**Background**

A rental firm hires out belt-driven indexing machines to packing halls. The machines change hands every few weeks, are carried by van and run by people who don't know them. The firm needs a brushed permanent-magnet DC servo motor with a DC tachometer, an optical encoder and a timing pulley. About 3,000 are wanted a year. The maker is a small-motor firm with machining, winding and assembly of its own, and suppliers for castings, mouldings, pressings, sheet work, magnets, springs, coatings and electronics.

**Goals**

- 0.2 N m continuous, 1.0 N m peak for starts and stops, and 4,000 rpm, from a 36 V amplifier that gives 4 A continuous and 20 A peak.
- Tachometer: about 7 V per 1,000 rpm. Encoder: 1,000 lines and an index, on 5 V.
- 10,000 running hours, wear parts excepted.
- A depot hand renews the motor's wear parts in ten minutes with a screwdriver, with the motor still on its machine.
- Factory cost of 140 euros or less.

**Constraints**

- Mounting: 2.6 inch frame, 66 mm across; 38.1 mm pilot, 2.4 mm high; four 8-32 threads on a 50.8 mm circle. The machine's aluminium plate is about 250 mm square.
- Belt: XL, 9.5 mm wide, on ten teeth, its middle 16.8 mm in front of the mounting face. It pulls sideways with 150 N at peak torque.
- Room behind the face: 180 mm long and 85 mm across, cable aside. Mass: 2 kg at most.
- The power and tachometer leads end in push-on receptacles for 4.75 x 0.5 mm tabs. The encoder's lead ends in a nine-pin D plug and reaches at least 400 mm.
- Dry halls with paper dust, air up to 40 °C, protection to IP40.

# The design

**Torque from a cheap field**

The amplifier settles the winding. For 0.2 N m from 4 A I need at least 0.05 N m per ampere, plus something for friction. At 4,000 rpm (419 rad/s) the back voltage must leave room under 36 V. I aim at 0.066: 419 x 0.066 = 28 V, and 4 A x 0.066 = 0.26 N m. At 0.057 it would be 0.23 N m, and warm magnets and friction would leave less than 0.2.

Neodymium magnets would give a shorter motor, but the 180 mm of room doesn't ask for one and 140 euros speaks against it. I take two ferrite arcs, 8 mm thick, 135 degrees wide and 46 mm long, over a core of only 32 mm. The overhang gathers more flux into the core, and I count on 0.7 mWb a pole. Thirteen coils of 23 turns make 598 conductors: 598 x 0.0007 / 2π = 0.067 N m per ampere.

The armature is 42 mm across with a gap of 0.5 mm. An odd number of slots, skewed by one pitch, keeps the shaft from cogging at the slow end of an index. The 0.56 mm wire carries half of the 4 A in each path, 8 A/mm². Counted as squares over the enamel, its 46 conductors take 17 of the 23 mm² in a slot. The core is 64 stamped sheets of M400-50A, 0.5 mm thick, baked together by their own varnish and pressed onto a knurl of the shaft.

The magnets sit in a tube of mild steel that is also the frame. Its 3.5 mm wall returns half the flux: 0.35 mWb over 3.5 x 58.5 mm is 1.7 T. That is near saturation, so I don't thin it. A shoulder in the bore sets the magnets' place along the axis, and roll pins beside their edges set the angle, so the epoxy never has to locate anything. The gaps between the magnets leave room for two 6-32 tie bolts inside the 66 mm outline.

The front plate is turned from 6061. The two rear housings are cups with lugs, pads and bosses inside. Cutting those from bar at 3,000 a year would waste metal and hours, so I die-cast them in A380 and machine only seats, joints and holes. Draft runs away from each open end. Aluminium also settles the mass: I estimate 0.28 kg for these sections and 1.6 kg for the motor. In steel they would weigh 0.8 kg, and the motor would pass 2 kg.

**Shaft and belt**

Two shielded 608 bearings stand 84 mm apart, centre to centre. The belt pulls 23.3 mm in front of the first, so 150 N becomes 150 x 107.3 / 84 = 192 N there and 42 N at the rear. With a rating of about 3.4 kN the front bearing would last some 23,000 hours at 4,000 rpm, even if the peak pull never stopped.

The C45 shaft is 6.35 mm under the pulley and steps up to 7.9 mm behind it. Beside the front bearing it sees 150 N x 19.3 mm = 2.9 N m, which is 60 MPa. At 6.35 mm it would be 115 MPa, reversing with every turn, so the step stays.

The rear bearing is held between a shoulder and a circlip; the front one floats on a wave spring of 30 N. Heat growth between the bearings then goes toward the pulley and not into the code disc. The pulley is cut from toothed aluminium bar, with two stamped flanges staked on. One of its set screws bears on a flat of the shaft.

**Brushes that a screwdriver can reach**

Brushes inside a closed end bell would be cheaper to house, but changing them means taking the motor apart. I put each in a holder that stands out of the casting. A slotted plug with a 3/8-24 thread comes out, and terminal, spring and brush follow on their braid. The holder is moulded in glass-filled PBT. A folded brass guide is bonded into it and stays there, so a new brush always finds the same track.

The width limit decides the tabs. The holders measure 74.2 mm across. Tabs pointing straight out by the 6.5 mm that a receptacle needs would make that 87.2 mm, over the 85 allowed. So each tab leaves sideways through a slot, and the plug clamps its round end. Red plugs mark plus. Every brush change takes the receptacles off, though, and a tachometer connected the wrong way round makes the motor run away, which could hurt someone. So each lead is tied to an eye of its own beside its tab, with 45 mm free from the tie to the receptacle's mouth. That is enough to pull the receptacle off, while the nearest other tab would take about 60 mm. The four eyes are moulded and bonded to shallow flats on the castings, and their ties, not in the parts list yet, come in the box. They can't guard the first wiring: whoever does that turns the pulley by hand, always the same way, and finds with a voltmeter which tab of the motor and which of the tachometer is plus, before tying the leads. Turned the other way, both change sign. A tachometer lead left off also makes the motor run away: the amplifier must trip on that, which the firm has yet to confirm.

The spring presses with 1.1 N when the brush is new. Its rate is 0.16 N/mm, so after 4 mm of wear about 0.5 N is left. That is a real fall, and the depot should change brushes by then.

**A tachometer behind the bearing**

A second winding on the motor's armature would save a field, but it would pick up the motor's current. A separate tachometer on a coupling needs two more bearings, 14 mm, and about 15 mm of coupling: 158.5 + 29 mm passes the 180. So its armature overhangs the rear bearing on the same shaft.

It can't be built on the shaft, because it has to go on after that bearing. It gets a steel sleeve of its own, driven by a cross pin and clamped by a 5/16-24 nut. At 4 N m the nut pulls with 4 / (0.2 x 0.00794) = 2.5 kN. Stack and commutator are bonded to the sleeve, since a press fit would close its bore.

Eleven coils of 190 turns give 4,180 conductors. With 0.1 mWb from two Alnico arcs that makes 4,180 x 0.0001 x 16.7 = 7 V at 1,000 rpm. The magnets stand in a steel ring, keyed by a pin so that it enters the housing at one angle only.

The encoder is a glass disc of 1,000 lines with a bought slotted read head. At 4,000 rpm it gives 67 kHz, and the head is good for 100. The hub's floor stops on the shaft's end, so nobody sets the disc's height. A lip seal in the moulded base keeps brush dust from the optics. The five wires pass a grommet, and a cable tie holds them to an eye of the base, because a hired machine's cable will be pulled. A wall keeps them off the disc. Outside, a braid protects them most of the way to the D plug.

**What goes on in which order**

1. The rear bearing goes into the brush housing with its circlip, and the wound armature into the bearing.
2. The tube with its magnets is lowered over the armature. The front plate follows with the wave spring clinging in its bore, then the tie bolts.
3. Cross pin, tachometer armature and nut go on, then the tachometer housing with two long screws. These enter the same tapped lugs as the tie bolts, from the other end.
4. Both fields are magnetised in the closed frame.
5. Brushes, encoder, pulley and label come last.

The tachometer end can come off without opening the motor's field. The price is that the Alnico weakens once its armature is drawn out, so it must be magnetised again. That is a job for the factory, not the depot.

**Against the brief**

- Continuous torque: 0.26 N m less friction, but not yet shown with warm magnets. Ferrite loses about 0.2 % of its flux per degree: at some 75 °C, 0.264 x 0.89 = 0.235 N m is left. The brushes rub away 0.008, and for bearings, lip seal and iron I estimate 0.015, which leaves 0.212. That is 6 % to spare on an estimated flux and friction. A field calculation must come before release: under 0.66 mWb the core has to be longer. With 20 turns a coil it would be 0.18. Torque and heat are to be tested on a warm motor. The winding loses 4² x 0.79 = 13 W cold, and with brushes, iron and friction I estimate 29 W and a winding at about 100 °C. That counts on the machine's plate; on a light bracket it runs hotter. In 40 °C air it isn't shown; the heat flow is still to be calculated.
- Peak torque: 20 x 0.066 = 1.32 N m less friction, and warm magnets leave 1.17 N m. The 1.0 N m isn't proved, because at 20 A the armature's own field weakens that of the magnets: the field calculation must cover that, and it is to be tested. It isn't available at full speed: 20 A x 0.79 ohm take 16 of the 36 V, and the 20 V left are enough for 2,900 rpm, or some 2,500 with a warm motor, before the brushes' own drop. Whether starts need more is a question to the firm.
- Speed: 28 V, 4.2 V in a warm winding at 4 A and some 2 V at the brushes make 34 of the 36 V at 4,000 rpm. It is met only if the calculated flux stays under 0.75 mWb; above that the coils need fewer turns.
- Tachometer: 7 V by calculation, to be tested. Encoder: 1,000 lines and an index on 5 V, met.
- Belt pull: at most 70 MPa of nominal stress in the shaft, in the middle of the front bearing (150 N x 23.3 mm on 8 mm). With cold magnets the full 20 A can pull a third harder, which makes 92 MPa. C45 bears some 280 MPa in reversed bending and about half under a pressed-on bearing, so both are met. The set screws' grip is to be tested at 1.3 N m.
- 10,000 hours: met for the bearings' fatigue life by calculation; their grease, the lip seal and the commutators are to be tested.
- Brush change in ten minutes: to be timed. With the motor in place it is missed wherever the machine closes in to the 85 mm: that leaves 5.4 to 6.1 mm beyond a holder, and a brush needs about 15 mm to come out. The machine must be open on both brush sides; the buyer still has to say whether it is.
- Size: 158.5 of 180 mm long and 74.2 of 85 mm over the holders, met. Mass: 1.6 kg estimated, to be weighed.
- Mounting face (38.1 x 2.4 mm pilot, four 8-32 threads on 50.8 mm), belt line (16.8 mm, ten XL teeth) and tabs (4.75 x 0.5 mm): met. The encoder's lead is about half a metre for the 400 mm asked, met.
- IP40: to be tested. The four mounting threads go right through the plate, so each needs its screw, and there is no protection against water. Fine paper dust passes IP40: a run in it must show whether the tab slots need covers.
- Cost: not costed, so the 140 euros stay open until the suppliers have quoted. Ferrite, die castings, moulded holders and bought bearings and commutators serve it.

design.py (build123d, millimetres) builds the pieces and their assembly, and ends with product, the parts list, where each made piece names the folder of its shop programs. Its other words: bodies: what moves as one, the first standing still; joins: how the copies of a body hold; joints: a tree, each at 0 in the pose drawn; springs: their two ends; cables: drawn only; order: each copy with the way it comes from, and how far; show: about six seconds of the product at work; stands: false if it is held, hung or bolted down; mounted: what a wall, door or bench holds; in_place: wound, tied or threaded where it sits; yearly: how many are made in a year; spec: the ratings, loads, sizes and flows of such a product; drives: what moves each axis. Part 1 of 2:

FILE: design.py
"""Brushed permanent-magnet DC servo motor, 2.6 inch frame, with DC tachometer, optical encoder and timing pulley.

The motor's own z runs rearward from the mounting face, its x through the label and its y through the red brush plugs.
Names that end in _Z are stations on that axis.
"""
import math
from collections import namedtuple

from build123d import *
from build123d.topology import topo_explore_connected_faces


# Threads: major diameter, pitch, tap drill
Thread = namedtuple("Thread", "d pitch drill")
UNC4, UNC6, UNC8 = Thread(2.84, 0.635, 2.25), Thread(3.51, 0.794, 2.7), Thread(4.17, 0.794, 3.4)
NUT_THREAD = Thread(7.94, 1.058, 6.9)  # 5/16-24 UNF
PLUG_THREAD = Thread(9.53, 1.058, 8.5)  # 3/8-24 UNF

# Fits, on the diameter
SPIGOT_PLAY, SLIP, SLIDE, GLUE_GAP, PRESS, KNURL_GRIP, BEARING_GRIP = 0.05, 0.02, 0.04, 0.05, 0.03, 0.09, 0.006
MOULDED_PLAY, LEAD_IN, EDGE = 0.15, 0.5, 0.3

# Sections of the body
FRAME_D, FRAME_BORE = 66, 59
FRONT_BORE = 57.5  # of the tube, whose step is the magnets' shoulder
PLATE_T, TUBE_L, BRUSH_HOUSING_L, TACH_HOUSING_L = 8, 58.5, 27, 41
TUBE_Z = PLATE_T
BRUSH_HOUSING_Z = TUBE_Z + TUBE_L
TACH_HOUSING_Z = BRUSH_HOUSING_Z + BRUSH_HOUSING_L
ENCODER_Z = TACH_HOUSING_Z + TACH_HOUSING_L
SPIGOT_D, PLATE_SPIGOT_D, SPIGOT_L = FRAME_BORE - SPIGOT_PLAY, FRONT_BORE - SPIGOT_PLAY, 2.5
REGISTER_D, REGISTER_L = 57, 2  # between the two castings
SEAM_D = 63.2
LABEL_Z, LABEL_L, LABEL_ARC, LABEL_T, LABEL_R = 15.6, 42, 91, 0.2, 1.5

# Mounting face of the 2.6 inch frame: 1.5 in pilot, four 8-32 holes on a 2 in circle
PILOT_D, PILOT_L, MOUNT_CIRCLE, MOUNT_DEPTH, SHAFT_HOLE = 38.1, 2.4, 50.8, 10.5, 9

# Tie bolts, rear screws and roll pins
BOLT_R, BOLT_HOLE, BOLT_SINK_D, BOLT_SINK, TIE_BOLT_L = 25, 3.9, 6.5, 4, 82.55
REAR_SCREW_L, PAN_D, PAN_H, LOCK_WASHER_D, LOCK_WASHER_T = 41.3, 6.9, 2.4, 6.4, 1
PIN_D, PIN_L, PIN_OUT, PIN_HOLE, PIN_DEPTH, PIN_ANGLE = 1.5, 5, 1.8, 1.6, 2.2, 50
TUBE_PIN_R, SEAM_PIN_R = 31, 30
KEY_D, KEY_L, KEY_SLOT_W, PIN_SINK = 2, 10, 2.1, 0.2  # two longer pins key the tachometer's ring and sleeve

# Two 608 bearings; the rear one is fixed, the front one floats on a wave washer
BEARING_BORE, BEARING_D, BEARING_W, INNER_RING_D, OUTER_RING_BORE = 8, 22, 7, 12.5, 13
BALL_D, BALL_CIRCLE, FRONT_BEARING_Z, REAR_BEARING_Z = 4, 15, 3, 87
WAVE_BORE, WAVE_GAP, WAVE_T, WAVE_ROOM, WAVE_SQUEEZE = 17.5, 10, 0.3, 1.5, 0.2
FRONT_SEAT_Z = FRONT_BEARING_Z - WAVE_ROOM
CIRCLIP_D, CIRCLIP_T, CIRCLIP_GROOVE_W = 23, 1, 1.1  # DIN 472 22 x 1

# Die castings
STOCK, INSIDE_DRAFT, BOSS_DRAFT, CAST_FILLET, ROOT_R = 0.5, 2, 3.5, 1.5, 0.6
BAND_L, BAND_STEP_D = 2.7, 64.6
BRUSH_MOUTH_D, BRUSH_FLOOR = 55.8, 25.5
BOSS_D, BOSS_FRONT, SHOULDER_HOLE = 28, 18, 17  # rear bearing boss
LUG_W, LUG_FRONT = 6.4, 12.5  # tapped through for a tie bolt and a rear screw
PAD_W, BRUSH_PAD_Y, TACH_PAD_Y, FLAT_W = 15, 25.8, 24.8, 16
TACH_REAR_D, TACH_EDGE_R = 60.8, 0.8
TACH_MOUTH_D, TACH_WALL, CENTRE_HOLE = 56, 3.4, 16
NOTCH_DEPTH, NOTCH_X, NOTCH_INNER_W, NOTCH_FLARE, NOTCH_WALL = 5.6, 20, 9.6, 11, 2.6
RIB_W, RIB_FRONT, RIB_TIP_R, RIB_ANGLE = 3, 3.5, 22, 40  # they carry the tachometer field
FOOT_W, FOOT_DEPTH, FOOT_THREAD_L, FOOT_DRILL_L = 6.4, 11, 7.2, 8.4  # bosses for the encoder's screws

# Field magnets: inside diameter, outside diameter, length, arc; each stands on a shoulder, between two roll pins
Arc = namedtuple("Arc", "bore d length angle")
AIR_GAP, MAGNET_PLAY = 0.5, 0.2
RING_D, RING_BORE, RING_L, RING_LIP_BORE = 45, 41, 17, 39.5  # the tachometer's return ring
RING_KEY_ANGLE, RING_KEY_IN, RING_NOTCH = 180 + RIB_ANGLE, 1.7, 3  # the ring goes in one way only

# Armatures: slots from root to shoulder, narrowing at the neck to the opening; skew over the stack
Core = namedtuple("Core", "d slots tooth root shoulder neck opening sheets z skew head hub")
SHEET_T, CORE_BORE, SLOT_R, STAR_T, LINER_T, LINER_PLAY, CUFF, STRIP_T = 0.5, 12, 0.5, 1, 0.2, 0.08, 0.5, 0.5
CORE_STEEL = "electrical steel M400-50A"
MOTOR_CORE = Core(42, 13, 3, 12, 18.8, 19.9, 1.8, 64, 24.5, 360 / 13, 8.5, 13)  # the deep yoke keeps the flux out of the solid shaft
TACH_CORE = Core(30, 11, 1.6, 9, 13.3, 14.1, 1.4, 20, 101, 0, 3.3, 5.5)
STAR_ROOT_D, STAR_TIP_D, STAR_BORE, STAR_LUG_W, STAR_LUG_L = 16.4, 14, 12.1, 2, 0.8  # each star's hub carries the end turns
MOTOR_ARC = Arc(MOTOR_CORE.d + 2 * AIR_GAP, FRAME_BORE - 2 * GLUE_GAP, 46, 135)
TACH_ARC = Arc(TACH_CORE.d + 2 * AIR_GAP, RING_BORE - 2 * GLUE_GAP, 15, 130)
MOTOR_MIDDLE_Z, TACH_MIDDLE_Z = (c.z + c.sheets * SHEET_T / 2 for c in (MOTOR_CORE, TACH_CORE))
RING_Z = TACH_MIDDLE_Z - RING_L / 2

# Commutators, one bar for each slot; each stops on the rear star's hub, whose lug times it to the slots
Commutator = namedtuple("Commutator", "d bore length copper gap hook z")
MOTOR_COMMUTATOR = Commutator(20, 11, 14, 1.5, 0.5, 2, MOTOR_CORE.z + MOTOR_CORE.sheets * SHEET_T + MOTOR_CORE.hub)
TACH_COMMUTATOR = Commutator(16, 11, 9.5, 0.9, 0.4, 1.4, TACH_CORE.z + TACH_CORE.sheets * SHEET_T + TACH_CORE.hub)

# Shaft: 1/4 in at both ends, with a steel collar for each stack to stop on
END_D, SHAFT_FRONT_Z, SHAFT_REAR_Z, COLLAR_D, COLLAR_L, NECK_D, FLAT_AT = 6.35, -24, 153, 14, 1.5, 7.9, 2.75
FLAT_L = 11
# At 4 N m the nut clamps the steel sleeve and the rear inner ring with 2.5 kN; each face in that row has 26 mm2 or more, so under 100 MPa
SLEEVE_L, SLEEVE_KEY_AT, NUT_AF, NUT_T, THREAD_L = 33.5, 3.5, 12.7, 4.8, 8.5
SLEEVE_Z = REAR_BEARING_Z + BEARING_W
NUT_Z = SLEEVE_Z + SLEEVE_L
THREAD_END_Z = NUT_Z + NUT_T + 1.1
SET_SCREW_ANGLE = 29

# Brush gear
MOTOR_BRUSH_Z, TACH_BRUSH_Z, MOTOR_SEAT_Y, TACH_SEAT_Y = 77.5, 122, 29.5, 28.8
HEAD_L, HEAD_W, HEAD_H, HEAD_R, TAB_SLOT_W, TAB_SLOT_DEPTH = 14.5, 13, 7.6, 1.2, 5, 5
SHANK_HOLE, SHANK_L, SHANK_SEAT_L, HOLDER_LIP, HOLDER_TAP_L, HOLDER_BORE_L = 11, 18.1, 4.5, 1.2, 5.1, 6.7
PEG_AT, PEG_D, PEG_L, PEG_HOLE = (-5.8, 5), 1.6, 1.5, 1.8  # sets the brush square to the commutator
MOULD_DRAFT = 0.6
BRUSH_T, BRUSH_W, BRUSH_PLAY, GUIDE_T, GUIDE_BEND_R, GUIDE_SEAM = 4, 6, 0.1, 0.4, 0.35, 0.2
BRUSH_UNDERSIZE, BRAID_COIL_R = 0.05, 0.9
GUIDE_TOP, GUIDE_BOTTOM = HEAD_H - TAB_SLOT_DEPTH, HOLDER_LIP - SHANK_L
GUIDE_X, GUIDE_Y = (s + BRUSH_PLAY + 2 * GUIDE_T for s in (BRUSH_T, BRUSH_W))
SPRING_D, SPRING_WIRE, SPRING_COILS, SPRING_FREE, SPRING_L = 3.6, 0.3, 12, 16, 9  # 1.1 N on the brush
TAB_W, TAB_T, TAB_REACH, TAB_HOLE, TERMINAL_D, BRAID_D = 4.75, 0.5, 14, 1.5, 8.2, 0.9  # 0.187 in quick-connect tab
PLUG_L, PLUG_NOSE_D, PLUG_NOSE_L, PLUG_SLOT_W, PLUG_SLOT_DEPTH = TAB_SLOT_DEPTH - TAB_T, 8, 1, 1.5, 1.5
LEAD_EYE_ANGLE, LEAD_EYE_STEP, LEAD_EYE_W, LEAD_EYE_L, LEAD_EYE_H, LEAD_TIE_W, LEAD_TIE_H = 30, 1.2, 7, 9, 4.2, 3.4, 1.6  # each lead is tied down beside its own tab, too short for another

# Pulley: ten XL teeth, grooves to ISO 5294
PULLEY_Z, TEETH, PULLEY_D, PULLEY_L, TEETH_L = -16.8, 10, 15.66, 14, 11.2
GROOVE_W, GROOVE_DEPTH, GROOVE_FLANK, TOOTH_R = 1.32, 1.65, 25, 0.45
FLANGE_D, FLANGE_BORE, FLANGE_T, FLANGE_FLAT_D, FLANGE_FLARE, STAKE_D = 22, 11, 0.8, 17.5, 0.7, 11.8
SET_SCREW_L, SECOND_SCREW = 3.2, -3 * 360 / TEETH

# Encoder: its own z starts on the tachometer housing, its x points at the grommet
ENCODER_D, ENCODER_ANGLE, BASE_H, COVER_H, COVER_R, COVER_DRAFT = 53.4, 34, 4, 20, 2, 1
BASE_FLOOR, COVER_WALL, BASE_HOLE, BASE_PILOT_L = 2, 1.1, 9, 1.5
CRUSH_RIBS, CRUSH_RIB_D = 6, 1  # they take up the pilot's play
SEAL_D, SEAL_W, SEAL_AT, SEAL_GRIP, SEAL_LIP_D = 12.7, 3.2, -0.3, 0.15, 6  # a 1/4 x 1/2 x 1/8 in lip seal keeps brush dust from the optics
LIP_H, LIP_T, LIP_PLAY, LIP_SPANS = 7.5, 1.4, 0.5, ((15, 95), (-65, -15), (-95, -83))  # they centre the cover before its wells come down to the disc
LOW_LIP_H, LOW_LIP_SPANS = 1.4, ((125, 145), (-145, -125))  # the board slides in over these
ENCODER_CIRCLE, BASE_SCREW_L, BASE_SCREW_HOLE = 46, 7.9, 3.1  # the 1.812 in circle of 2.1 inch encoders
BASE_SCREW_ANGLE = 180 - RIB_ANGLE - ENCODER_ANGLE
PRY_ANGLE, PRY_W, PRY_H, SADDLE_H, SADDLE_ARC = -50, 2, 1.5, 2, 20
POST_R, POST_D, POST_HOLE, BOARD_ANGLE, COVER_ANGLE = 19.8, 4.6, 1.8, 150, 90
WELL_D, WELL_FLOOR, TAPPING_D, TAPPING_HOLE = 5, 1.5, 2.2, 2.4
BOARD_AT, BOARD_T, BOARD_D, BOARD_SLOT, BOARD_ARM, BOARD_HOLE = 6, 1.6, 47, 12, 19, 2.7
BOARD_TOP = BOARD_AT + BOARD_T
DISC_D, DISC_BORE, DISC_T, DISC_AT = 25.4, 9, 0.5, 12.2  # read at a radius of 11
HUB_D, HUB_PILOT_L, HUB_SCREW_AT, HUB_FLOOR, HUB_VENT = 12.5, 1, 3, 1.2, 3  # its floor stops on the shaft's end and sets the disc's height
READ_HEAD_X, READ_HEAD_L, READ_HEAD_W, READ_HEAD_H, READ_SLOT = -13, 11, 10, 9, 1.7
DATUM_D, DATUM_HOLE, DATUM_PITCH, DATUM_OUT, RAIL_T = 1.5, 1.6, 6, 1.6, 1.5  # the head's two pegs pass the board, and slide to a stop between rails of the base
GUARD_GAP, GUARD_T, GUARD_W, GUARD_H = 1, 1.2, 10, 14  # a wall between the wires and the disc
SOCKET_R, SOCKET_ANGLE, SOCKET_L, SOCKET_W, SOCKET_H, SOCKET_PITCH = 19.3, -50, 9.5, 4.25, 4.05, 1.25  # JST GH
WIRE_PLUG_L, WIRE_PLUG_W, WIRE_PLUG_H, SOCKET_FLOOR = 7.5, 2.8, 6.3, 1
GROMMET_D, GROMMET_GROOVE_D, GROMMET_BORE, GROMMET_AT, GROMMET_OUT, GROMMET_IN = 9.5, 6.4, 3.2, 8.3, 2.6, 1.4

# Cable
WIRE_D, BUNDLE_R, BRAID_SLEEVE_D, SHRINK_D, SHRINK_BORE, SHRINK_WALL = 1, 0.9, 4.9, 4.2, 3.4, 0.25
LONG_SHRINK_L, SHORT_SHRINK_L, SHRINK_LAP, CABLE_R, CABLE_BEND = 20, 16, 5, 32.5, 4.4
TIE_X, TIE_W, TIE_T, TIE_HEAD, EYE_T = 21.3, 1.8, 0.9, 3.4, 1.2  # binds the wires to an eye on the base, against pull and push
BUNDLE_D = 2 * BUNDLE_R + WIRE_D
DSUB_L, DSUB_W, DSUB_HOLES, DSUB_PITCH, DSUB_ROWS, DSUB_BACK = 30.8, 12.5, 25, 2.77, 2.84, 5.5  # DE-9 to IEC 60807

ON_FLOOR = (Align.CENTER, Align.CENTER, Align.MIN)
UNDER = (Align.CENTER, Align.CENTER, Align.MAX)


def slope(degrees):
    return math.tan(math.radians(degrees))


def polar(r, degrees):
    return r * math.cos(math.radians(degrees)), r * math.sin(math.radians(degrees))


def section(points, rounds=()):
    """Half section of a round piece through (radius, z) points; rounds: (point's index, radius)."""
    with BuildSketch(Plane.XZ) as half:
        Polygon(*points, align=None)
        for k, radius in rounds:
            fillet(half.vertices().sort_by_distance((*points[k], 0))[0], radius)
    return half.sketch


def ring_section(bore, d, z0, z1, edge=0.0):
    """Half section of a ring, with all four edges broken."""
    with BuildSketch(Plane.XZ) as half:
        with Locations(((bore + d) / 4, (z0 + z1) / 2)):
            Rectangle((d - bore) / 2, z1 - z0)
        if edge:
            chamfer(half.vertices(), edge)
    return half.sketch


def sector(bore, d, angle, middle=0):
    with BuildSketch() as face:
        Circle(d / 2)
        Circle(bore / 2, mode=Mode.SUBTRACT)
        Polygon((0, 0), *(polar(d, middle + angle * k / 4) for k in range(-2, 3)), align=None, mode=Mode.INTERSECT)
    return face.sketch


def drilled(d, depth, thread=None, thread_l=0):
    """A blind hole from z = 0 downward, with the drill's point and its thread."""
    mouth = [(thread.d / 2, 0), (thread.d / 2, -thread_l), (d / 2, -thread_l)] if thread else [(d / 2, 0)]
    with BuildPart() as hole:
        revolve(section([(0, 0), *mouth, (d / 2, -depth), (0, -depth - d / 2 / slope(59))]), Axis.Z)
    return hole.part


def facing_front(r, angle, z):
    """A place on a face that looks toward the pulley."""
    return Pos(*polar(r, angle), z) * Rot(180, 0, 0)


def facing_in(r, angle, z):
    """A place on a round wall that looks toward the axis."""
    return Pos(*polar(r, angle), z) * Rot(0, 0, angle) * Rot(0, -90, 0)


def facing_out(r, angle, z):
    """A place on a flat that looks away from the axis."""
    return Pos(*polar(r, angle), z) * Rot(0, 0, angle) * Rot(0, 90, 0)


def magnet_pins(arc, d, z):
    """The outer ends of four roll pins in a wall of diameter d, one beside each edge of the two magnets."""
    r = d / 2 - PIN_SINK
    angle = 90 - arc.angle / 2 - math.degrees((PIN_D / 2 + MAGNET_PLAY) / (r - PIN_L))
    return [facing_in(r, a, z) for a in (angle, 180 - angle, 180 + angle, -angle)]


# ---- Frame

def plate_outside():
    r, spigot, end = FRAME_D / 2, PLATE_SPIGOT_D / 2, PLATE_T + SPIGOT_L
    front = [(PILOT_D / 2 - LEAD_IN, -PILOT_L), (PILOT_D / 2, LEAD_IN - PILOT_L), (PILOT_D / 2, 0), (r - LEAD_IN, 0), (r, LEAD_IN)]
    return front + [(r, PLATE_T - EDGE), (r - EDGE, PLATE_T), (spigot, PLATE_T), (spigot, end - LEAD_IN), (spigot - LEAD_IN, end)]


def plate_inside():
    seat, end = BEARING_D / 2, PLATE_T + SPIGOT_L
    return [(seat + LEAD_IN, end), (seat, end - LEAD_IN), (seat, FRONT_SEAT_Z), (SHAFT_HOLE / 2, FRONT_SEAT_Z), (SHAFT_HOLE / 2, -PILOT_L)]


def make_front_plate():
    with BuildPart() as plate:
        revolve(section(plate_outside() + plate_inside()), Axis.Z)
        with PolarLocations(MOUNT_CIRCLE / 2, 4, start_angle=45):
            Cylinder(UNC8.d / 2, MOUNT_DEPTH, align=ON_FLOOR, mode=Mode.SUBTRACT)
        with PolarLocations(BOLT_R, 2):
            Cylinder(BOLT_HOLE / 2, PLATE_T + SPIGOT_L, align=ON_FLOOR, mode=Mode.SUBTRACT)
            Cylinder(BOLT_SINK_D / 2, BOLT_SINK, align=ON_FLOOR, mode=Mode.SUBTRACT)
        with Locations((*polar(TUBE_PIN_R, PIN_ANGLE), PLATE_T)):
            add(drilled(PIN_HOLE, PIN_DEPTH), mode=Mode.SUBTRACT)
    return plate.part


def magnet_seat(bore, mouth, lip_bore, shoulder, end):
    """(radius, z) along a bore from its mouth, over the magnets' shoulder, to its other end."""
    r, lip, edge = bore / 2, lip_bore / 2, math.copysign(EDGE, end - mouth)
    return [(r + EDGE, mouth), (r, mouth + edge), (r, shoulder), (lip, shoulder), (lip, end - edge), (lip + EDGE, end)]


def field_section(d, seat):
    r, mouth, end = d / 2, seat[0][1], seat[-1][1]
    edge = math.copysign(EDGE, end - mouth)
    return section(seat + [(r - EDGE, end), (r, end - edge), (r, mouth + edge), (r - EDGE, mouth)])


TUBE_BORE = magnet_seat(FRAME_BORE, TUBE_L, FRONT_BORE, MOTOR_MIDDLE_Z - MOTOR_ARC.length / 2 - TUBE_Z, 0)
TUBE_PINS = magnet_pins(MOTOR_ARC, FRAME_D, MOTOR_MIDDLE_Z - TUBE_Z)  # two under the label and two underneath


def make_magnet_tube():
    with BuildPart() as tube:
        revolve(field_section(FRAME_D, TUBE_BORE), Axis.Z)
        with Locations(facing_front(TUBE_PIN_R, PIN_ANGLE, 0), Pos(*polar(TUBE_PIN_R, PIN_ANGLE), TUBE_L)):
            add(drilled(PIN_D, PIN_L - PIN_OUT), mode=Mode.SUBTRACT)
        with Locations(*TUBE_PINS):
            Cylinder(PIN_D / 2, 2 * PIN_L, mode=Mode.SUBTRACT)
    return tube.part


def make_label():
    with BuildPart() as label:
        extrude(sector(FRAME_D, FRAME_D + 2 * LABEL_T, LABEL_ARC), LABEL_L)
        fillet(label.edges().filter_by(GeomType.LINE).filter_by(lambda e: e.length < 2 * LABEL_T), LABEL_R)
    return label.part


def make_magnet(arc):
    with BuildPart() as magnet:
        extrude(sector(arc.bore, arc.d, arc.angle), arc.length / 2, both=True)
        chamfer(magnet.edges(), EDGE)
    return magnet.part


def wall_boss(inner, outer, width):
    """Outline of a rib or boss along x, round at its inner end, that runs out into the wall."""
    with BuildSketch() as boss:
        with Locations((inner + width / 2, 0)):
            Circle(width / 2)
            Rectangle(outer - inner - width / 2, width, align=(Align.MIN, Align.CENTER))
    return boss.sketch


def drafted(outline, z0, z1, draft):
    """The outline at z0, which grows by the draft on its way to z1."""
    with BuildPart() as prism:
        extrude(Plane.XY.offset(z0) * outline, abs(z1 - z0), dir=(0, 0, math.copysign(1, z1 - z0)), taper=-draft)
    return prism.part


def inside_corners(casting):
    return casting.edges().filter_by(lambda edge: len(topo_explore_connected_faces(edge)) == 2 and edge.is_interior)


def holder_pad(y):
    with BuildSketch() as pad:
        with Locations((0, y + PAD_W / 2)):
            RectangleRounded(PAD_W, PAD_W, CAST_FILLET)
    return pad.sketch


def holder_seats(y, z):
    """What the mill takes for two brush holders: a flat, a reamed hole with its lead-in, and a hole for the peg."""
    r, deep = SHANK_HOLE / 2, 7
    with BuildPart() as seat:
        Box(FRAME_D, FLAT_W, FLAT_W, align=ON_FLOOR)
        revolve(section([(0, 0), (r + EDGE, 0), (r, -EDGE), (r, -deep), (0, -deep)]), Axis.Z)
        with Locations(PEG_AT):
            add(drilled(PEG_HOLE, PEG_L + LEAD_IN))
    return [holder_plane(y, z, side) * seat.part for side in (1, -1)]


def holder_plane(y, z, side):
    return Location(Plane((0, side * y, z), x_dir=(1, 0, 0), z_dir=(0, side, 0)))


def eye_places(y, z):
    """Flats for two lead eyes, each on the side to which its holder's tab points."""
    return [facing_out(y + LEAD_EYE_STEP, side * LEAD_EYE_ANGLE, z) for side in (1, -1)]


BRUSH_HOUSING_END = BRUSH_HOUSING_L + REGISTER_L
BEARING_SHOULDER = REAR_BEARING_Z + BEARING_W - BRUSH_HOUSING_Z


def brush_housing_casting():
    """As it leaves the die, which parts on the front of the band."""
    band, spigot, register = FRAME_D / 2 + STOCK, SPIGOT_D / 2 + STOCK, REGISTER_D / 2 + STOCK
    front, rear, boss_front, shoulder = -SPIGOT_L - STOCK, BRUSH_HOUSING_END + STOCK, BOSS_FRONT - STOCK, BEARING_SHOULDER - STOCK
    lean, mouth, seat, hole = slope(BOSS_DRAFT), BRUSH_MOUTH_D / 2, BEARING_D / 2 - EDGE, SHOULDER_HOLE / 2 - STOCK
    outside = [(spigot, front), (spigot + 0.2, -STOCK), (band + 0.2, -STOCK), (band, BAND_L), (BAND_STEP_D / 2, BAND_L), (SEAM_D / 2, BRUSH_HOUSING_L + STOCK),
               (register + 0.2, BRUSH_HOUSING_L + STOCK), (register, rear)]
    bore = [(hole - 0.2, rear), (hole, shoulder), (seat - lean * (shoulder - boss_front), shoulder), (seat, boss_front)]
    inside = [(BOSS_D / 2, boss_front), (BOSS_D / 2 + lean * (BRUSH_FLOOR - boss_front), BRUSH_FLOOR), (mouth - slope(INSIDE_DRAFT) * (BRUSH_FLOOR - front), BRUSH_FLOOR), (mouth, front)]
    with BuildPart() as bosses:
        with PolarLocations(0, 2):
            add(drafted(wall_boss(BOLT_R - LUG_W / 2, mouth + 1, LUG_W), LUG_FRONT, BRUSH_FLOOR + 1, BOSS_DRAFT - 0.5))
            add(drafted(holder_pad(BRUSH_PAD_Y), 1, BRUSH_FLOOR + 1, INSIDE_DRAFT))
        Cylinder(mouth + 0.5, BRUSH_HOUSING_L, align=ON_FLOOR, mode=Mode.INTERSECT)
    with BuildPart() as casting:
        revolve(section(outside + bore + inside, [(13, CAST_FILLET), (14, CAST_FILLET)]), Axis.Z)
        add(bosses.part)
        fillet(inside_corners(casting.part), ROOT_R)
    return casting.part


def brush_housing_front():
    spigot = SPIGOT_D / 2
    return [(spigot - LEAD_IN, -SPIGOT_L), (spigot, LEAD_IN - SPIGOT_L), (spigot, 0), (FRAME_D / 2 - EDGE, 0), (FRAME_D / 2, EDGE)]


def brush_housing_rear():
    register = (REGISTER_D - SPIGOT_PLAY) / 2
    return [(SEAM_D / 2 - EDGE, BRUSH_HOUSING_L), (register, BRUSH_HOUSING_L), (register, BRUSH_HOUSING_END - LEAD_IN), (register - LEAD_IN, BRUSH_HOUSING_END)]


def bearing_seat():
    seat = BEARING_D / 2
    return [(seat + LEAD_IN, BOSS_FRONT), (seat, BOSS_FRONT + LEAD_IN), (seat, BEARING_SHOULDER), (SHOULDER_HOLE / 2, BEARING_SHOULDER), (SHOULDER_HOLE / 2, BRUSH_HOUSING_END)]


def make_brush_housing():
    groove, r, clear = BEARING_SHOULDER - BEARING_W, FRAME_D / 2, BOSS_D / 2 + 2
    turned = brush_housing_front() + [(r, BRUSH_HOUSING_L - EDGE - r + SEAM_D / 2)] + brush_housing_rear() + bearing_seat()[::-1] + [(clear, BOSS_FRONT), (clear, -SPIGOT_L)]
    with BuildPart() as housing:
        add(brush_housing_casting())
        revolve(section(turned), Axis.Z, mode=Mode.INTERSECT)
        revolve(ring_section(BEARING_D - 1, CIRCLIP_D, groove - CIRCLIP_GROOVE_W, groove), Axis.Z, mode=Mode.SUBTRACT)
        add(holder_seats(MOTOR_SEAT_Y, MOTOR_BRUSH_Z - BRUSH_HOUSING_Z), mode=Mode.SUBTRACT)
        with Locations(*eye_places(MOTOR_SEAT_Y, MOTOR_BRUSH_Z - BRUSH_HOUSING_Z)):
            Box(LEAD_EYE_W + 4, 2 * FLAT_W, FLAT_W, align=ON_FLOOR, mode=Mode.SUBTRACT)
        with Locations((0, 0, LUG_FRONT)), PolarLocations(BOLT_R, 2):
            Cylinder(UNC6.d / 2, BRUSH_HOUSING_END - LUG_FRONT, align=ON_FLOOR, mode=Mode.SUBTRACT)
        with Locations(facing_front(TUBE_PIN_R, PIN_ANGLE, 0)):
            add(drilled(PIN_HOLE, PIN_DEPTH), mode=Mode.SUBTRACT)
        with Locations((*polar(SEAM_PIN_R, PIN_ANGLE), BRUSH_HOUSING_L)):
            add(drilled(PIN_D, PIN_L - PIN_OUT), mode=Mode.SUBTRACT)
    return housing.part


TACH_FLOOR, NOTCH_FLOOR = TACH_HOUSING_L - TACH_WALL, TACH_HOUSING_L - NOTCH_DEPTH
RING_SEAT = RING_Z + RING_L - TACH_HOUSING_Z
RIB_ANGLES = (RIB_ANGLE, 180 - RIB_ANGLE, 180 + RIB_ANGLE, -RIB_ANGLE)
FOOT_ANGLES = RIB_ANGLES[1::2]
RING_KEY = facing_in(RING_D / 2 - RING_KEY_IN + KEY_L, RING_KEY_ANGLE, RING_SEAT - RING_NOTCH + KEY_SLOT_W / 2)


def notch_outline(wall=0.0):
    """The recess for a rear screw's head, or the hump that it makes inside."""
    x, half, far = NOTCH_X - wall, NOTCH_INNER_W / 2 + wall - wall * slope(NOTCH_FLARE), FRAME_D / 2 + 2
    with BuildSketch() as notch:
        Polygon((x, -half), (far, -half - (far - x) * slope(NOTCH_FLARE)), (far, half + (far - x) * slope(NOTCH_FLARE)), (x, half), align=None)
        fillet(notch.vertices().group_by(Axis.X)[0], CAST_FILLET + wall)
    return notch.sketch


def tach_housing_casting():
    """As it leaves the die, which parts on the front face."""
    mouth, hole, rear = TACH_MOUTH_D / 2, CENTRE_HOLE / 2 - STOCK, TACH_HOUSING_L + STOCK
    cup = [(SEAM_D / 2, -STOCK), (TACH_REAR_D / 2, rear), (hole - 0.3, rear), (hole, TACH_FLOOR), (mouth - slope(INSIDE_DRAFT) * (TACH_FLOOR + STOCK), TACH_FLOOR), (mouth, -STOCK)]
    with BuildPart() as bosses:
        with Locations(*(Rot(0, 0, a) for a in RIB_ANGLES)):
            add(drafted(wall_boss(RIB_TIP_R, mouth + 1, RIB_W), RIB_FRONT, TACH_FLOOR + 1, INSIDE_DRAFT))
        with Locations(*(Rot(0, 0, a) for a in FOOT_ANGLES)):
            add(drafted(wall_boss(ENCODER_CIRCLE / 2 - FOOT_W / 2, mouth + 1, FOOT_W), TACH_HOUSING_L - FOOT_DEPTH, TACH_FLOOR + 1, BOSS_DRAFT))
        with PolarLocations(0, 2):
            add(drafted(holder_pad(TACH_PAD_Y), RING_SEAT - 1, TACH_FLOOR + 1, INSIDE_DRAFT + 0.5))
            add(drafted(notch_outline(NOTCH_WALL), NOTCH_FLOOR - TACH_WALL, TACH_FLOOR + 1, BOSS_DRAFT + 1))
        Cylinder(mouth + 0.3, TACH_HOUSING_L, align=ON_FLOOR, mode=Mode.INTERSECT)
    with BuildPart() as casting:
        revolve(section(cup, [(4, CAST_FILLET)]), Axis.Z)
        add(bosses.part)
        with PolarLocations(0, 2):
            add(drafted(notch_outline(), NOTCH_FLOOR, rear + 1, BOSS_DRAFT + 1), mode=Mode.SUBTRACT)
        fillet(inside_corners(casting.part), ROOT_R)
    return casting.part


def tach_housing_bore():
    register, seat = REGISTER_D / 2, (RING_D + GLUE_GAP) / 2
    return [(register + EDGE, 0), (register, EDGE), (register, REGISTER_L + LEAD_IN), (TACH_MOUTH_D / 2 - 1, REGISTER_L + LEAD_IN), (seat + LEAD_IN, RIB_FRONT), (seat, RIB_FRONT + LEAD_IN), (seat, RING_SEAT), (RIB_TIP_R - 2, RING_SEAT)]


def make_tach_housing():
    r, hole, corner = FRAME_D / 2, CENTRE_HOLE / 2, TACH_REAR_D / 2 - TACH_EDGE_R
    rear = [(hole, RING_SEAT), (hole, TACH_HOUSING_L - EDGE), (hole + EDGE, TACH_HOUSING_L), (corner, TACH_HOUSING_L), (r, TACH_HOUSING_L - r + corner), (r, 0)]
    with BuildPart() as housing:
        add(tach_housing_casting())
        revolve(section(tach_housing_bore() + rear), Axis.Z, mode=Mode.INTERSECT)
        add(holder_seats(TACH_SEAT_Y, TACH_BRUSH_Z - TACH_HOUSING_Z), mode=Mode.SUBTRACT)
        with Locations(*eye_places(TACH_SEAT_Y, TACH_BRUSH_Z - TACH_HOUSING_Z)):
            Box(LEAD_EYE_W + 4, 2 * FLAT_W, FLAT_W, align=ON_FLOOR, mode=Mode.SUBTRACT)
        with Locations((0, 0, NOTCH_FLOOR)), PolarLocations(BOLT_R, 2):
            Cylinder(BOLT_HOLE / 2, TACH_WALL + ROOT_R, align=UNDER, mode=Mode.SUBTRACT)
        with Locations(*((*polar(ENCODER_CIRCLE / 2, a), TACH_HOUSING_L) for a in FOOT_ANGLES)):
            add(drilled(UNC4.drill, FOOT_DRILL_L, UNC4, FOOT_THREAD_L), mode=Mode.SUBTRACT)
        with Locations(facing_front(SEAM_PIN_R, PIN_ANGLE, 0)):
            add(drilled(PIN_HOLE, PIN_DEPTH), mode=Mode.SUBTRACT)
        with Locations(RING_KEY):
            Cylinder(KEY_D / 2, 2 * KEY_L, mode=Mode.SUBTRACT)
    return housing.part


def make_ring(bore, d, length, edge=0.0):
    with BuildPart() as ring:
        revolve(ring_section(bore, d, 0, length, edge), Axis.Z)
    return ring.part


RING_INSIDE = magnet_seat(RING_BORE, 0, RING_LIP_BORE, (RING_L + TACH_ARC.length) / 2, RING_L)
RING_PINS = magnet_pins(TACH_ARC, RING_D, RING_L / 2)


def make_return_ring():
    with BuildPart() as ring:
        revolve(field_section(RING_D, RING_INSIDE), Axis.Z)
        with Locations(*RING_PINS):
            Cylinder(PIN_D / 2, 2 * PIN_L, mode=Mode.SUBTRACT)
        with Locations((0, 0, RING_L)), PolarLocations(RING_BORE / 2, 1, start_angle=RING_KEY_ANGLE):
            Box(RING_D / 4, KEY_SLOT_W, RING_NOTCH, align=UNDER, mode=Mode.SUBTRACT)
    return ring.part


# ---- Brush gear: z points away from the commutator and starts on the housing's flat

def brush_holder_moulding():
    shank, pocket_x, pocket_y, floor = (SHANK_HOLE - MOULDED_PLAY) / 2, GUIDE_X + BRUSH_PLAY, GUIDE_Y + BRUSH_PLAY, HEAD_H - HOLDER_BORE_L
    with BuildSketch() as pocket:
        RectangleRounded(pocket_x, pocket_y, GUIDE_BEND_R + GUIDE_T + BRUSH_PLAY)
    with BuildSketch() as window:
        RectangleRounded(BRUSH_T + 3 * BRUSH_PLAY, BRUSH_W + 3 * BRUSH_PLAY, GUIDE_BEND_R)
    with BuildSketch() as slot:
        Rectangle(HEAD_L, TAB_SLOT_W, align=(Align.MIN, Align.CENTER))
    with BuildPart() as holder:
        with BuildSketch():
            RectangleRounded(HEAD_L, HEAD_W, HEAD_R)
        extrude(amount=HEAD_H, taper=MOULD_DRAFT)
        fillet(holder.edges().group_by(Axis.Z)[-1], LEAD_IN)
        revolve(section([(0, 0), (shank, 0), (shank, -SHANK_SEAT_L), (shank - LEAD_IN, -SHANK_L), (0, -SHANK_L)]), Axis.Z)
        fillet(holder.edges().filter_by(GeomType.CIRCLE).filter_by_position(Axis.Z, 0, 0).sort_by(SortBy.RADIUS)[-1], EDGE)
        with Locations(PEG_AT):
            Cone(PEG_D / 2 - 0.05, PEG_D / 2, PEG_L, align=UNDER)
        with Locations((0, 0, floor)):
            Cone(PLUG_THREAD.drill / 2 - slope(MOULD_DRAFT) * HOLDER_BORE_L, PLUG_THREAD.drill / 2, HOLDER_BORE_L, align=ON_FLOOR, mode=Mode.SUBTRACT)
        add(drafted(slot.sketch, GUIDE_TOP, HEAD_H + 1, MOULD_DRAFT), mode=Mode.SUBTRACT)
        add(drafted(pocket.sketch, GUIDE_BOTTOM, floor + 1, MOULD_DRAFT), mode=Mode.SUBTRACT)
        add(drafted(window.sketch, -SHANK_L, GUIDE_BOTTOM, MOULD_DRAFT), mode=Mode.SUBTRACT)
    return holder.part


def make_brush_holder():
    with BuildPart() as holder:
        add(brush_holder_moulding())
        with Locations((0, 0, HEAD_H)):
            Cylinder(PLUG_THREAD.d / 2, HOLDER_TAP_L, align=UNDER, mode=Mode.SUBTRACT)
    return holder.part


def make_brush_guide():
    with BuildPart() as guide:
        with BuildSketch():
            RectangleRounded(GUIDE_X, GUIDE_Y, GUIDE_BEND_R + GUIDE_T)
            RectangleRounded(GUIDE_X - 2 * GUIDE_T, GUIDE_Y - 2 * GUIDE_T, GUIDE_BEND_R, mode=Mode.SUBTRACT)
            Rectangle(GUIDE_X, GUIDE_SEAM, align=(Align.MIN, Align.CENTER), mode=Mode.SUBTRACT)
        extrude(amount=GUIDE_TOP - GUIDE_BOTTOM)
    return guide.part


def brush_length(seat_y, commutator):
    return seat_y + GUIDE_TOP - SPRING_L - commutator.d / 2


def make_brush(seat_y, commutator):
    """z = 0 is the spring's seat; the far end is bedded to the commutator."""
    length = brush_length(seat_y, commutator)
    with BuildPart() as brush:
        Box(BRUSH_T - BRUSH_UNDERSIZE, BRUSH_W - BRUSH_UNDERSIZE, length + 1, align=UNDER)
        chamfer(brush.edges().filter_by(Axis.Z), EDGE)
        with Locations((0, 0, -length - commutator.d / 2)):
            Cylinder(commutator.d / 2, 2 * BRUSH_W, rotation=(90, 0, 0), mode=Mode.SUBTRACT)
    return brush.part


def make_brush_spring():
    return make_ring(SPRING_D - 2 * SPRING_WIRE, SPRING_D, SPRING_L)


def terminal_outline():
    with BuildSketch() as outline:
        Circle(TERMINAL_D / 2)
        Rectangle(TAB_REACH, TAB_W, align=(Align.MIN, Align.CENTER))
        fillet(outline.vertices().group_by(Axis.X)[-1], 2 * TAB_T)
    return outline.sketch


TERMINAL_HOLES = (0, TAB_REACH - 3.2)  # for the braid, and for the receptacle's detent


def make_terminal():
    with BuildPart() as terminal:
        extrude(terminal_outline(), TAB_T)
        with Locations(*((x, 0) for x in TERMINAL_HOLES)):
            Hole(TAB_HOLE / 2)
    return terminal.part


def plug_profile():
    r, nose = PLUG_THREAD.d / 2, PLUG_NOSE_D / 2
    return [(nose, 0), (nose, PLUG_NOSE_L - r + nose + 0.5), (r, PLUG_NOSE_L + 0.5), (r, PLUG_L - EDGE), (r - EDGE, PLUG_L)]


def make_brush_plug():
    with BuildPart() as plug:
        revolve(section([(0, 0), *plug_profile(), (0, PLUG_L)]), Axis.Z)
        with Locations((0, 0, PLUG_L)):
            Box(PLUG_SLOT_W, 2 * PLUG_THREAD.d, PLUG_SLOT_DEPTH, align=UNDER, mode=Mode.SUBTRACT)
    return plug.part


def make_lead_eye():
    """z = 0 is the bonded foot; a cable tie passes under the bridge and binds the lead across it."""
    with BuildPart() as eye:
        Box(LEAD_EYE_W, LEAD_EYE_L, LEAD_EYE_H, align=ON_FLOOR)
        chamfer(eye.edges().filter_by(Axis.Z), LEAD_IN)
        with Locations((0, 0, EYE_T)):
            Box(2 * LEAD_EYE_W, LEAD_TIE_W, LEAD_TIE_H, align=ON_FLOOR, mode=Mode.SUBTRACT)
    return eye.part


# ---- Shaft and armatures

PULLEY_SHOULDER_Z = PULLEY_Z + PULLEY_L / 2
HUB_Z = ENCODER_Z + DISC_AT + DISC_T
KNURL_Z = (MOTOR_CORE.z, MOTOR_CORE.z + MOTOR_CORE.sheets * SHEET_T)
JOURNAL_D, COMMUTATOR_SEAT_D = BEARING_BORE + BEARING_GRIP, MOTOR_COMMUTATOR.bore + PRESS
CARRIER_D = CORE_BORE - GLUE_GAP  # under the stars' hubs
# Diameter, and the station where it ends. Both 608 bearings have more than their least abutment of 10.
SHAFT_STEPS = [(END_D - SLIP, PULLEY_SHOULDER_Z), (NECK_D, FRONT_BEARING_Z - LEAD_IN), (JOURNAL_D, FRONT_BEARING_Z + BEARING_W), (CARRIER_D, MOTOR_CORE.z - COLLAR_L), (COLLAR_D, MOTOR_CORE.z),
               (CORE_BORE + KNURL_GRIP, KNURL_Z[1]), (CARRIER_D, MOTOR_COMMUTATOR.z - LEAD_IN), (COMMUTATOR_SEAT_D, REAR_BEARING_Z), (JOURNAL_D, SLEEVE_Z - LEAD_IN),
               (NUT_THREAD.d - SLIDE, THREAD_END_Z), (END_D - SLIP, SHAFT_REAR_Z)]
SHAFT_FLATS = ((SHAFT_FRONT_Z, SHAFT_FRONT_Z + FLAT_L), (HUB_Z, SHAFT_REAR_Z))


def stepped(start, steps):
    """(radius, z) along a stepped shaft; ends and shoulders have a lead-in, and a slight step is a cone."""
    points = [(steps[0][0] / 2 - EDGE, start), (steps[0][0] / 2, start + EDGE)]
    for (d, z), (following, _) in zip(steps, steps[1:]):
        a, b = d / 2, following / 2
        edge = min(EDGE, abs(b - a) / 3)
        if abs(b - a) < 0.2:
            points += [(a, z - LEAD_IN), (b, z)] if b > a else [(a, z), (b, z + LEAD_IN)]
        elif abs(b - a) < 0.4:
            points += [(a, z), (b, z)]
        else:
            points += [(a, z), (b - edge, z), (b, z + edge)] if b > a else [(a, z - edge), (a - edge, z), (b, z)]
    d, z = steps[-1]
    return points + [(d / 2, z - EDGE), (d / 2 - EDGE, z)]


def make_shaft():
    with BuildPart() as shaft:
        revolve(section([(0, SHAFT_FRONT_Z), *stepped(SHAFT_FRONT_Z, SHAFT_STEPS), (0, SHAFT_REAR_Z)]), Axis.Z)
        for z0, z1 in SHAFT_FLATS:
            with Locations((FLAT_AT, 0, z0)):
                Box(END_D, END_D, z1 - z0, align=(Align.MIN, Align.CENTER, Align.MIN), mode=Mode.SUBTRACT)
        with Locations((0, 0, SLEEVE_Z + SLEEVE_KEY_AT)):
            Cylinder(KEY_D / 2, KEY_L, rotation=(0, 90, 0), mode=Mode.SUBTRACT)
    return shaft.part


def slot_half_width(core, x, inset=0.0):
    half = math.pi / core.slots
    return x * math.tan(half) - (core.tooth / 2 + inset) / math.cos(half)


def slot_outline(core):
    """(x, y, corner radius) round the slot on the x axis, whose teeth have parallel flanks."""
    side = [(core.root, slot_half_width(core, core.root), SLOT_R), (core.shoulder, slot_half_width(core, core.shoulder), SLOT_R), (core.neck, core.opening / 2, SLOT_R / 2), (core.d / 2 + SHEET_T, core.opening / 2, SLOT_R / 2)]
    return [(x, -y, r) for x, y, r in side] + side[::-1]


def slotted_disc(core, d, bore):
    with BuildSketch() as slot:
        Polygon(*(p[:2] for p in slot_outline(core)), align=None)
        for x, y, r in slot_outline(core):
            fillet(slot.vertices().sort_by_distance((x, y, 0))[0], r)
    with BuildSketch() as disc:
        Circle(d / 2)
        Circle(bore / 2, mode=Mode.SUBTRACT)
        with PolarLocations(0, core.slots):
            add(slot.sketch, mode=Mode.SUBTRACT)
    return disc.sketch


def make_lamination(core):
    """The strip comes with bonding varnish on both faces, which insulates the sheets; phosphate covers the cut edges."""
    with BuildPart() as lamination:
        extrude(slotted_disc(core, core.d, CORE_BORE), SHEET_T)
    return lamination.part


def make_motor_lamination():
    return make_lamination(MOTOR_CORE)


def make_tach_lamination():
    return make_lamination(TACH_CORE)


def star_hub_radius(core, z):
    return STAR_ROOT_D / 2 - (STAR_ROOT_D - STAR_TIP_D) / 2 * (z - STAR_T) / (core.hub - STAR_T)


def make_star(core):
    """Insulates the end turns from the stack with its disc, and from the shaft with its hub; the recess covers the collar."""
    recess, deep, bore, lean = COLLAR_D / 2 + MOULDED_PLAY, COLLAR_L + MOULDED_PLAY, STAR_BORE / 2, slope(MOULD_DRAFT)
    outside = [(STAR_ROOT_D / 2, 0), (STAR_ROOT_D / 2, STAR_T), (STAR_TIP_D / 2, core.hub)]
    inside = [(bore, core.hub), (bore + lean * (core.hub - deep), deep), (recess, deep), (recess, 0)]
    with BuildPart() as star:
        extrude(slotted_disc(core._replace(tooth=core.tooth - 2 * GLUE_GAP), core.d - AIR_GAP, STAR_ROOT_D), STAR_T)
        revolve(section(outside + inside), Axis.Z)
        extrude(Pos(0, 0, core.hub) * lug_outline(STAR_BORE, STAR_TIP_D, STAR_LUG_W), STAR_LUG_L)
    return star.part


def lug_outline(bore, d, width):
    with BuildSketch() as lug:
        add(sector(bore, d, 90))
        Rectangle(2 * d, width, mode=Mode.INTERSECT)
    return lug.sketch


def make_motor_star():
    return make_star(MOTOR_CORE)


def make_tach_star():
    return make_star(TACH_CORE)


def stack_length(core):
    return core.sheets * SHEET_T


def skew_at(core, z):
    """The slots' angle at z from the front of the stack."""
    return core.skew * (z / stack_length(core) - 0.5)


def slot_room(core, inset, top):
    root = core.root + inset
    with BuildSketch() as room:
        Polygon(*((x, side * slot_half_width(core, x, inset)) for x, side in ((root, -1), (top, -1), (top, 1), (root, 1))), align=None)
        fillet(room.vertices().group_by(Axis.X)[0], SLOT_R - inset)
    return room.sketch


def along_slot(core, outline, past):
    """The outline, drawn through the stack with its skew and so far past both ends."""
    length = stack_length(core) + 2 * past
    face = Pos(0, 0, -past) * Rot(0, 0, skew_at(core, -past)) * outline.face()
    if not core.skew:
        return Solid.extrude(face, (0, 0, length))
    return Solid.extrude_linear_with_rotation(face, (0, 0, 0), (0, 0, length), core.skew * length / stack_length(core))


def make_slot_liner(core):
    with BuildSketch() as channel:
        add(slot_room(core, LINER_PLAY, core.shoulder - SLOT_R))
        add(slot_room(core, LINER_PLAY + LINER_T, core.shoulder), mode=Mode.SUBTRACT)
    with BuildPart() as liner:
        add(along_slot(core, channel.sketch, STAR_T + CUFF))
    return liner.part


def make_closing_strip(core):
    with BuildSketch() as strip:
        with Locations((core.shoulder - SLOT_R + STRIP_T / 2 + SLIP, 0)):
            Rectangle(STRIP_T, 2 * slot_half_width(core, core.shoulder - SLOT_R, LINER_PLAY + LINER_T))
    with BuildPart() as closing:
        add(along_slot(core, strip.sketch, STAR_T))
    return closing.part


def make_winding(core, commutator):
    """Coil sides in the slots, the end turns on the stars' hubs, and a lead to each hook of the commutator."""
    past, length, outer = STAR_T + CUFF + SLIP, stack_length(core), core.shoulder - SLOT_R - 0.2
    near, far = (star_hub_radius(core, z) + SLIP for z in (past, past + core.head))
    crown, hook, hooks = 0.4 * core.head, commutator.hook, commutator.z - core.z
    with BuildPart() as lead:  # comes out of the end turns, loops round the hook and goes back
        with Locations((commutator.d / 2 + hook / 3, 0, hooks + hook)):
            Box(2 * hook / 3, 1.6 * hook, hooks + hook - length - past - core.head / 4, align=UNDER)
        fillet(lead.edges().filter_by(Axis.Z), hook / 4)
        with Locations((commutator.d / 2, 0, hooks + hook / 3)):
            Box(2 * hook, 0.8 * hook, hooks - length - past - core.head, align=UNDER, mode=Mode.SUBTRACT)
    with BuildPart() as winding:
        for z, way in ((-past, -1), (length + past, 1)):
            revolve(section([(near, z), (outer, z), (outer, z + way * core.head), (far, z + way * core.head)], [(2, 2 * crown), (3, crown / 2)]), Axis.Z)
        with PolarLocations(0, core.slots):
            add(along_slot(core, slot_room(core, LINER_PLAY + LINER_T + SLIP, core.shoulder - SLOT_R), past + core.head / 8))
        with PolarLocations(0, core.slots):
            add(lead.part)
    return winding.part


def make_commutator_bar(core, commutator):
    r, hook = commutator.d / 2, commutator.hook
    leaf = hook / 3
    with BuildPart() as bar:
        with BuildSketch():
            add(sector(commutator.d - 2 * commutator.copper, commutator.d, 360 / core.slots))
            with Locations(Rot(0, 0, 180 / core.slots), Rot(0, 0, -180 / core.slots)):
                Rectangle(2 * commutator.d, commutator.gap, mode=Mode.SUBTRACT)
        extrude(amount=commutator.length)
        extrude(section([(r - leaf, 0), (r + hook, 0), (r + hook, hook), (r + hook - leaf, hook), (r + hook - leaf, leaf), (r - leaf, leaf)]), 0.4 * hook, both=True)
    return bar.part


def make_commutator_hub(core, commutator):
    """Phenolic, moulded between the bars and undercut there, with a notch for the star's lug."""
    body = commutator.d - 2 * commutator.copper
    notch = Rot(0, 0, skew_at(core, stack_length(core) + STAR_T / 2)) * lug_outline(commutator.bore - 1, STAR_TIP_D + 2 * MOULDED_PLAY, STAR_LUG_W + MOULDED_PLAY)
    with BuildPart() as hub:
        with BuildSketch():
            Circle(body / 2)
            with PolarLocations(body / 2, core.slots, start_angle=180 / core.slots):
                Rectangle(commutator.copper, commutator.gap)
            Circle(commutator.bore / 2, mode=Mode.SUBTRACT)
        extrude(amount=commutator.length)
        chamfer(hub.edges().filter_by(GeomType.CIRCLE).sort_by(SortBy.RADIUS)[:2], EDGE / 2)
        extrude(notch, STAR_LUG_L + MOULDED_PLAY, mode=Mode.SUBTRACT)
    return hub.part


SLEEVE_STEPS = [(CARRIER_D, TACH_CORE.z - COLLAR_L - SLEEVE_Z), (COLLAR_D, TACH_CORE.z - SLEEVE_Z), (CARRIER_D, TACH_COMMUTATOR.z - LEAD_IN - SLEEVE_Z), (TACH_COMMUTATOR.bore - GLUE_GAP, SLEEVE_L)]
SLEEVE_SLOT_L = SLEEVE_KEY_AT + KEY_D / 2 + EDGE


def make_tach_sleeve():
    """Stack and commutator slide on and are bonded, so the reamed bore keeps its size; the slot takes the shaft's cross pin."""
    bore = NUT_THREAD.d / 2
    with BuildPart() as sleeve:
        revolve(section([(bore, EDGE), (bore + EDGE, 0), *stepped(0, SLEEVE_STEPS), (bore, SLEEVE_L)]), Axis.Z)
        Box(COLLAR_D, KEY_SLOT_W, SLEEVE_SLOT_L, align=ON_FLOOR, mode=Mode.SUBTRACT)
    return sleeve.part


# ---- Pulley

def pulley_teeth():
    root, top = PULLEY_D / 2 - GROOVE_DEPTH, PULLEY_D / 2 + 1
    wide = GROOVE_W / 2 + (top - root) * slope(GROOVE_FLANK)
    with BuildSketch() as teeth:
        Circle(PULLEY_D / 2)
        with PolarLocations(0, TEETH):
            Polygon((root, -GROOVE_W / 2), (top, -wide), (top, wide), (root, GROOVE_W / 2), align=None, mode=Mode.SUBTRACT)
        fillet(teeth.vertices(), TOOTH_R)
    return teeth.sketch


def pulley_body(end):
    """end: the outline of the stub that carries each flange."""
    bore, seat, tip = END_D / 2, (FLANGE_BORE - SLIP) / 2, end[-1][1]
    half = [(seat, TEETH_L / 2), *end, (bore + EDGE, tip), (bore, tip - EDGE)]
    with BuildPart() as pulley:
        extrude(pulley_teeth(), TEETH_L / 2, both=True)
        Hole(bore)
        revolve(section(half + [(r, -z) for r, z in half[::-1]]), Axis.Z)
        with Locations(Rot(0, 0, 0), Rot(0, 0, SECOND_SCREW)):
            Cylinder(UNC6.d / 2, PULLEY_D, rotation=(0, 90, 0), align=ON_FLOOR, mode=Mode.SUBTRACT)
    return pulley.part


def make_pulley():
    """With its stubs staked over the flanges."""
    seat, over = (FLANGE_BORE - SLIP) / 2, TEETH_L / 2 + FLANGE_T
    return pulley_body([(seat, over), (STAKE_D / 2, over), (STAKE_D / 2, PULLEY_L / 2 - EDGE), (STAKE_D / 2 - EDGE, PULLEY_L / 2)])


def flange_face(z=0.0):
    return [(FLANGE_BORE / 2, z), (FLANGE_FLAT_D / 2, z), (FLANGE_D / 2, z + FLANGE_FLARE)]


def make_pulley_flange():
    with BuildPart() as flange:
        revolve(section(flange_face() + flange_face(FLANGE_T)[::-1], [(1, 4 * FLANGE_T), (4, 3 * FLANGE_T)]), Axis.Z)
    return flange.part


# ---- Encoder

ENCODER_INSIDE = ENCODER_D / 2 - COVER_WALL
BOARD_SCREWS = [polar(POST_R, side * BOARD_ANGLE) for side in (1, -1)]
COVER_SCREWS = [polar(POST_R, side * COVER_ANGLE) for side in (1, -1)]

BASE_SCREWS = [polar(side * ENCODER_CIRCLE / 2, BASE_SCREW_ANGLE) for side in (1, -1)]


DATUMS = [(READ_HEAD_X + side * DATUM_PITCH / 2, 0) for side in (1, -1)]
EYE_TOP, EYE_OPENING = GROMMET_AT - BUNDLE_D / 2, TIE_W + 2 * MOULDED_PLAY


def cover_lip(start, end, height):
    """Stands inside the base's rim between two angles, and leans away from the cover toward its lead-in."""
    r, top, lean = ENCODER_INSIDE - LIP_PLAY / 2, BASE_H + height, slope(COVER_DRAFT + MOULD_DRAFT) * height
    outline = [(r - LIP_T, BASE_FLOOR), (r + LEAD_IN, BASE_FLOOR), (r + LEAD_IN, BASE_H), (r, BASE_H), (r - lean, top - 1), (r - lean - LEAD_IN, top), (r - LIP_T + slope(MOULD_DRAFT) * top, top)]
    with BuildSketch() as span:
        Polygon((0, 0), *(polar(ENCODER_D, start + (end - start) * k / 2) for k in range(3)), align=None)
    with BuildPart() as lip:
        revolve(section(outline), Axis.Z)
        add(drafted(span.sketch, top, 0, MOULD_DRAFT), mode=Mode.INTERSECT)
    return lip.part


def head_rails():
    """A channel for the read head's pegs, flared at its mouth, whose round end is their stop."""
    stop, mouth, half = DATUMS[0][0], DATUMS[1][0] - DATUM_D, (DATUM_D + SLIP) / 2
    with BuildSketch() as block:
        with Locations((stop, 0)):
            Circle(half + RAIL_T)
            Rectangle(stop - mouth + 1, 2 * (half + RAIL_T), align=(Align.MAX, Align.CENTER))
    with BuildSketch() as channel:
        with Locations((stop, 0)):
            Circle(half)
        Polygon((stop, -half), (stop, half), (mouth, half), (mouth - 2, half + 1), (mouth - 2, -half - 1), (mouth, -half), align=None)
    with BuildPart() as rails:
        add(drafted(block.sketch, BOARD_AT, BASE_FLOOR, COVER_DRAFT))
        extrude(Plane.XY.offset(BOARD_AT) * channel.sketch, -DATUM_OUT - LEAD_IN, mode=Mode.SUBTRACT)
    return rails.part


def eye_window():
    """The room for the cable tie under the eye's bridge, which a blade forms through the floor."""
    with BuildSketch() as window:
        with Locations((TIE_X, 0)):
            Rectangle(EYE_OPENING, BUNDLE_D)
    return drafted(window.sketch, EYE_TOP - EYE_T, 0, 3)


def make_encoder_base():
    r, lean, pilot = ENCODER_D / 2, slope(COVER_DRAFT) * BASE_H, (CENTRE_HOLE - MOULDED_PLAY) / 2
    seat, boss = (SEAL_D - SEAL_GRIP) / 2, SEAL_AT + SEAL_W
    dish = [(BASE_HOLE / 2, -BASE_PILOT_L), (pilot - EDGE, -BASE_PILOT_L), (pilot, EDGE - BASE_PILOT_L), (pilot, 0), (r + lean, 0), (r, BASE_H), (ENCODER_INSIDE + lean, BASE_H), (ENCODER_INSIDE, BASE_FLOOR),
            (pilot + EDGE, BASE_FLOOR), (pilot, boss), (seat + EDGE, boss), (seat, boss - LEAD_IN), (seat, SEAL_AT), (BASE_HOLE / 2, SEAL_AT)]
    with BuildPart() as saddle:  # closes the cover's notch under the grommet
        with BuildSketch(Plane.XY.offset(BASE_FLOOR)):
            add(sector(2 * (ENCODER_INSIDE + 2 * lean), 2 * (r - lean), SADDLE_ARC))
            Rectangle(2 * ENCODER_D, GROMMET_GROOVE_D - MOULDED_PLAY, mode=Mode.INTERSECT)
        extrude(amount=BASE_H + SADDLE_H - BASE_FLOOR)
        with Locations((r, 0, GROMMET_AT)):
            Cylinder(GROMMET_GROOVE_D / 2, r, rotation=(0, 90, 0), mode=Mode.SUBTRACT)
    with BuildSketch() as guard:
        with Locations((DISC_D / 2 + GUARD_GAP + GUARD_T / 2, 0)):
            SlotOverall(GUARD_W, GUARD_T, rotation=90)
    with BuildSketch() as eye:
        with Locations((TIE_X, 0)):
            Rectangle(EYE_OPENING + 2 * EYE_T, BUNDLE_D - MOULDED_PLAY)
    with BuildPart() as base:
        revolve(section(dish), Axis.Z)
        with Locations((0, 0, EDGE - BASE_PILOT_L)), PolarLocations((CENTRE_HOLE + PRESS - CRUSH_RIB_D) / 2, CRUSH_RIBS):
            Cylinder(CRUSH_RIB_D / 2, BASE_PILOT_L - EDGE, align=ON_FLOOR)
        add(saddle.part)
        add([cover_lip(*span, LIP_H) for span in LIP_SPANS] + [cover_lip(*span, LOW_LIP_H) for span in LOW_LIP_SPANS])
        add(head_rails())
        add(drafted(guard.sketch, GUARD_H, BASE_FLOOR, MOULD_DRAFT))
        add(drafted(eye.sketch, EYE_TOP, BASE_FLOOR, COVER_DRAFT))
        add(eye_window(), mode=Mode.SUBTRACT)
        with Locations(*BOARD_SCREWS, *COVER_SCREWS):
            Cone(POST_D / 2 + slope(COVER_DRAFT) * BOARD_AT, POST_D / 2, BOARD_AT, align=ON_FLOOR)
            Cone(POST_HOLE / 2 - 0.03, POST_HOLE / 2 + 0.03, BOARD_AT, align=ON_FLOOR, mode=Mode.SUBTRACT)
        fillet(base.edges().filter_by(GeomType.CIRCLE).filter_by_position(Axis.Z, BASE_FLOOR - SLIP, BASE_FLOOR + SLIP).filter_by(lambda edge: edge.is_closed and POST_D / 2 < edge.radius < POST_D), ROOT_R)
        with Locations(*BASE_SCREWS):
            Cylinder(BASE_SCREW_HOLE / 2, BASE_FLOOR, align=ON_FLOOR, mode=Mode.SUBTRACT)
        with Locations((0, 0, BASE_H - PRY_H)), PolarLocations(ENCODER_INSIDE + EDGE, 1, start_angle=PRY_ANGLE):
            Box(2 * COVER_WALL, PRY_W, PRY_H, align=(Align.MIN, Align.CENTER, Align.MIN), mode=Mode.SUBTRACT)
    return base.part
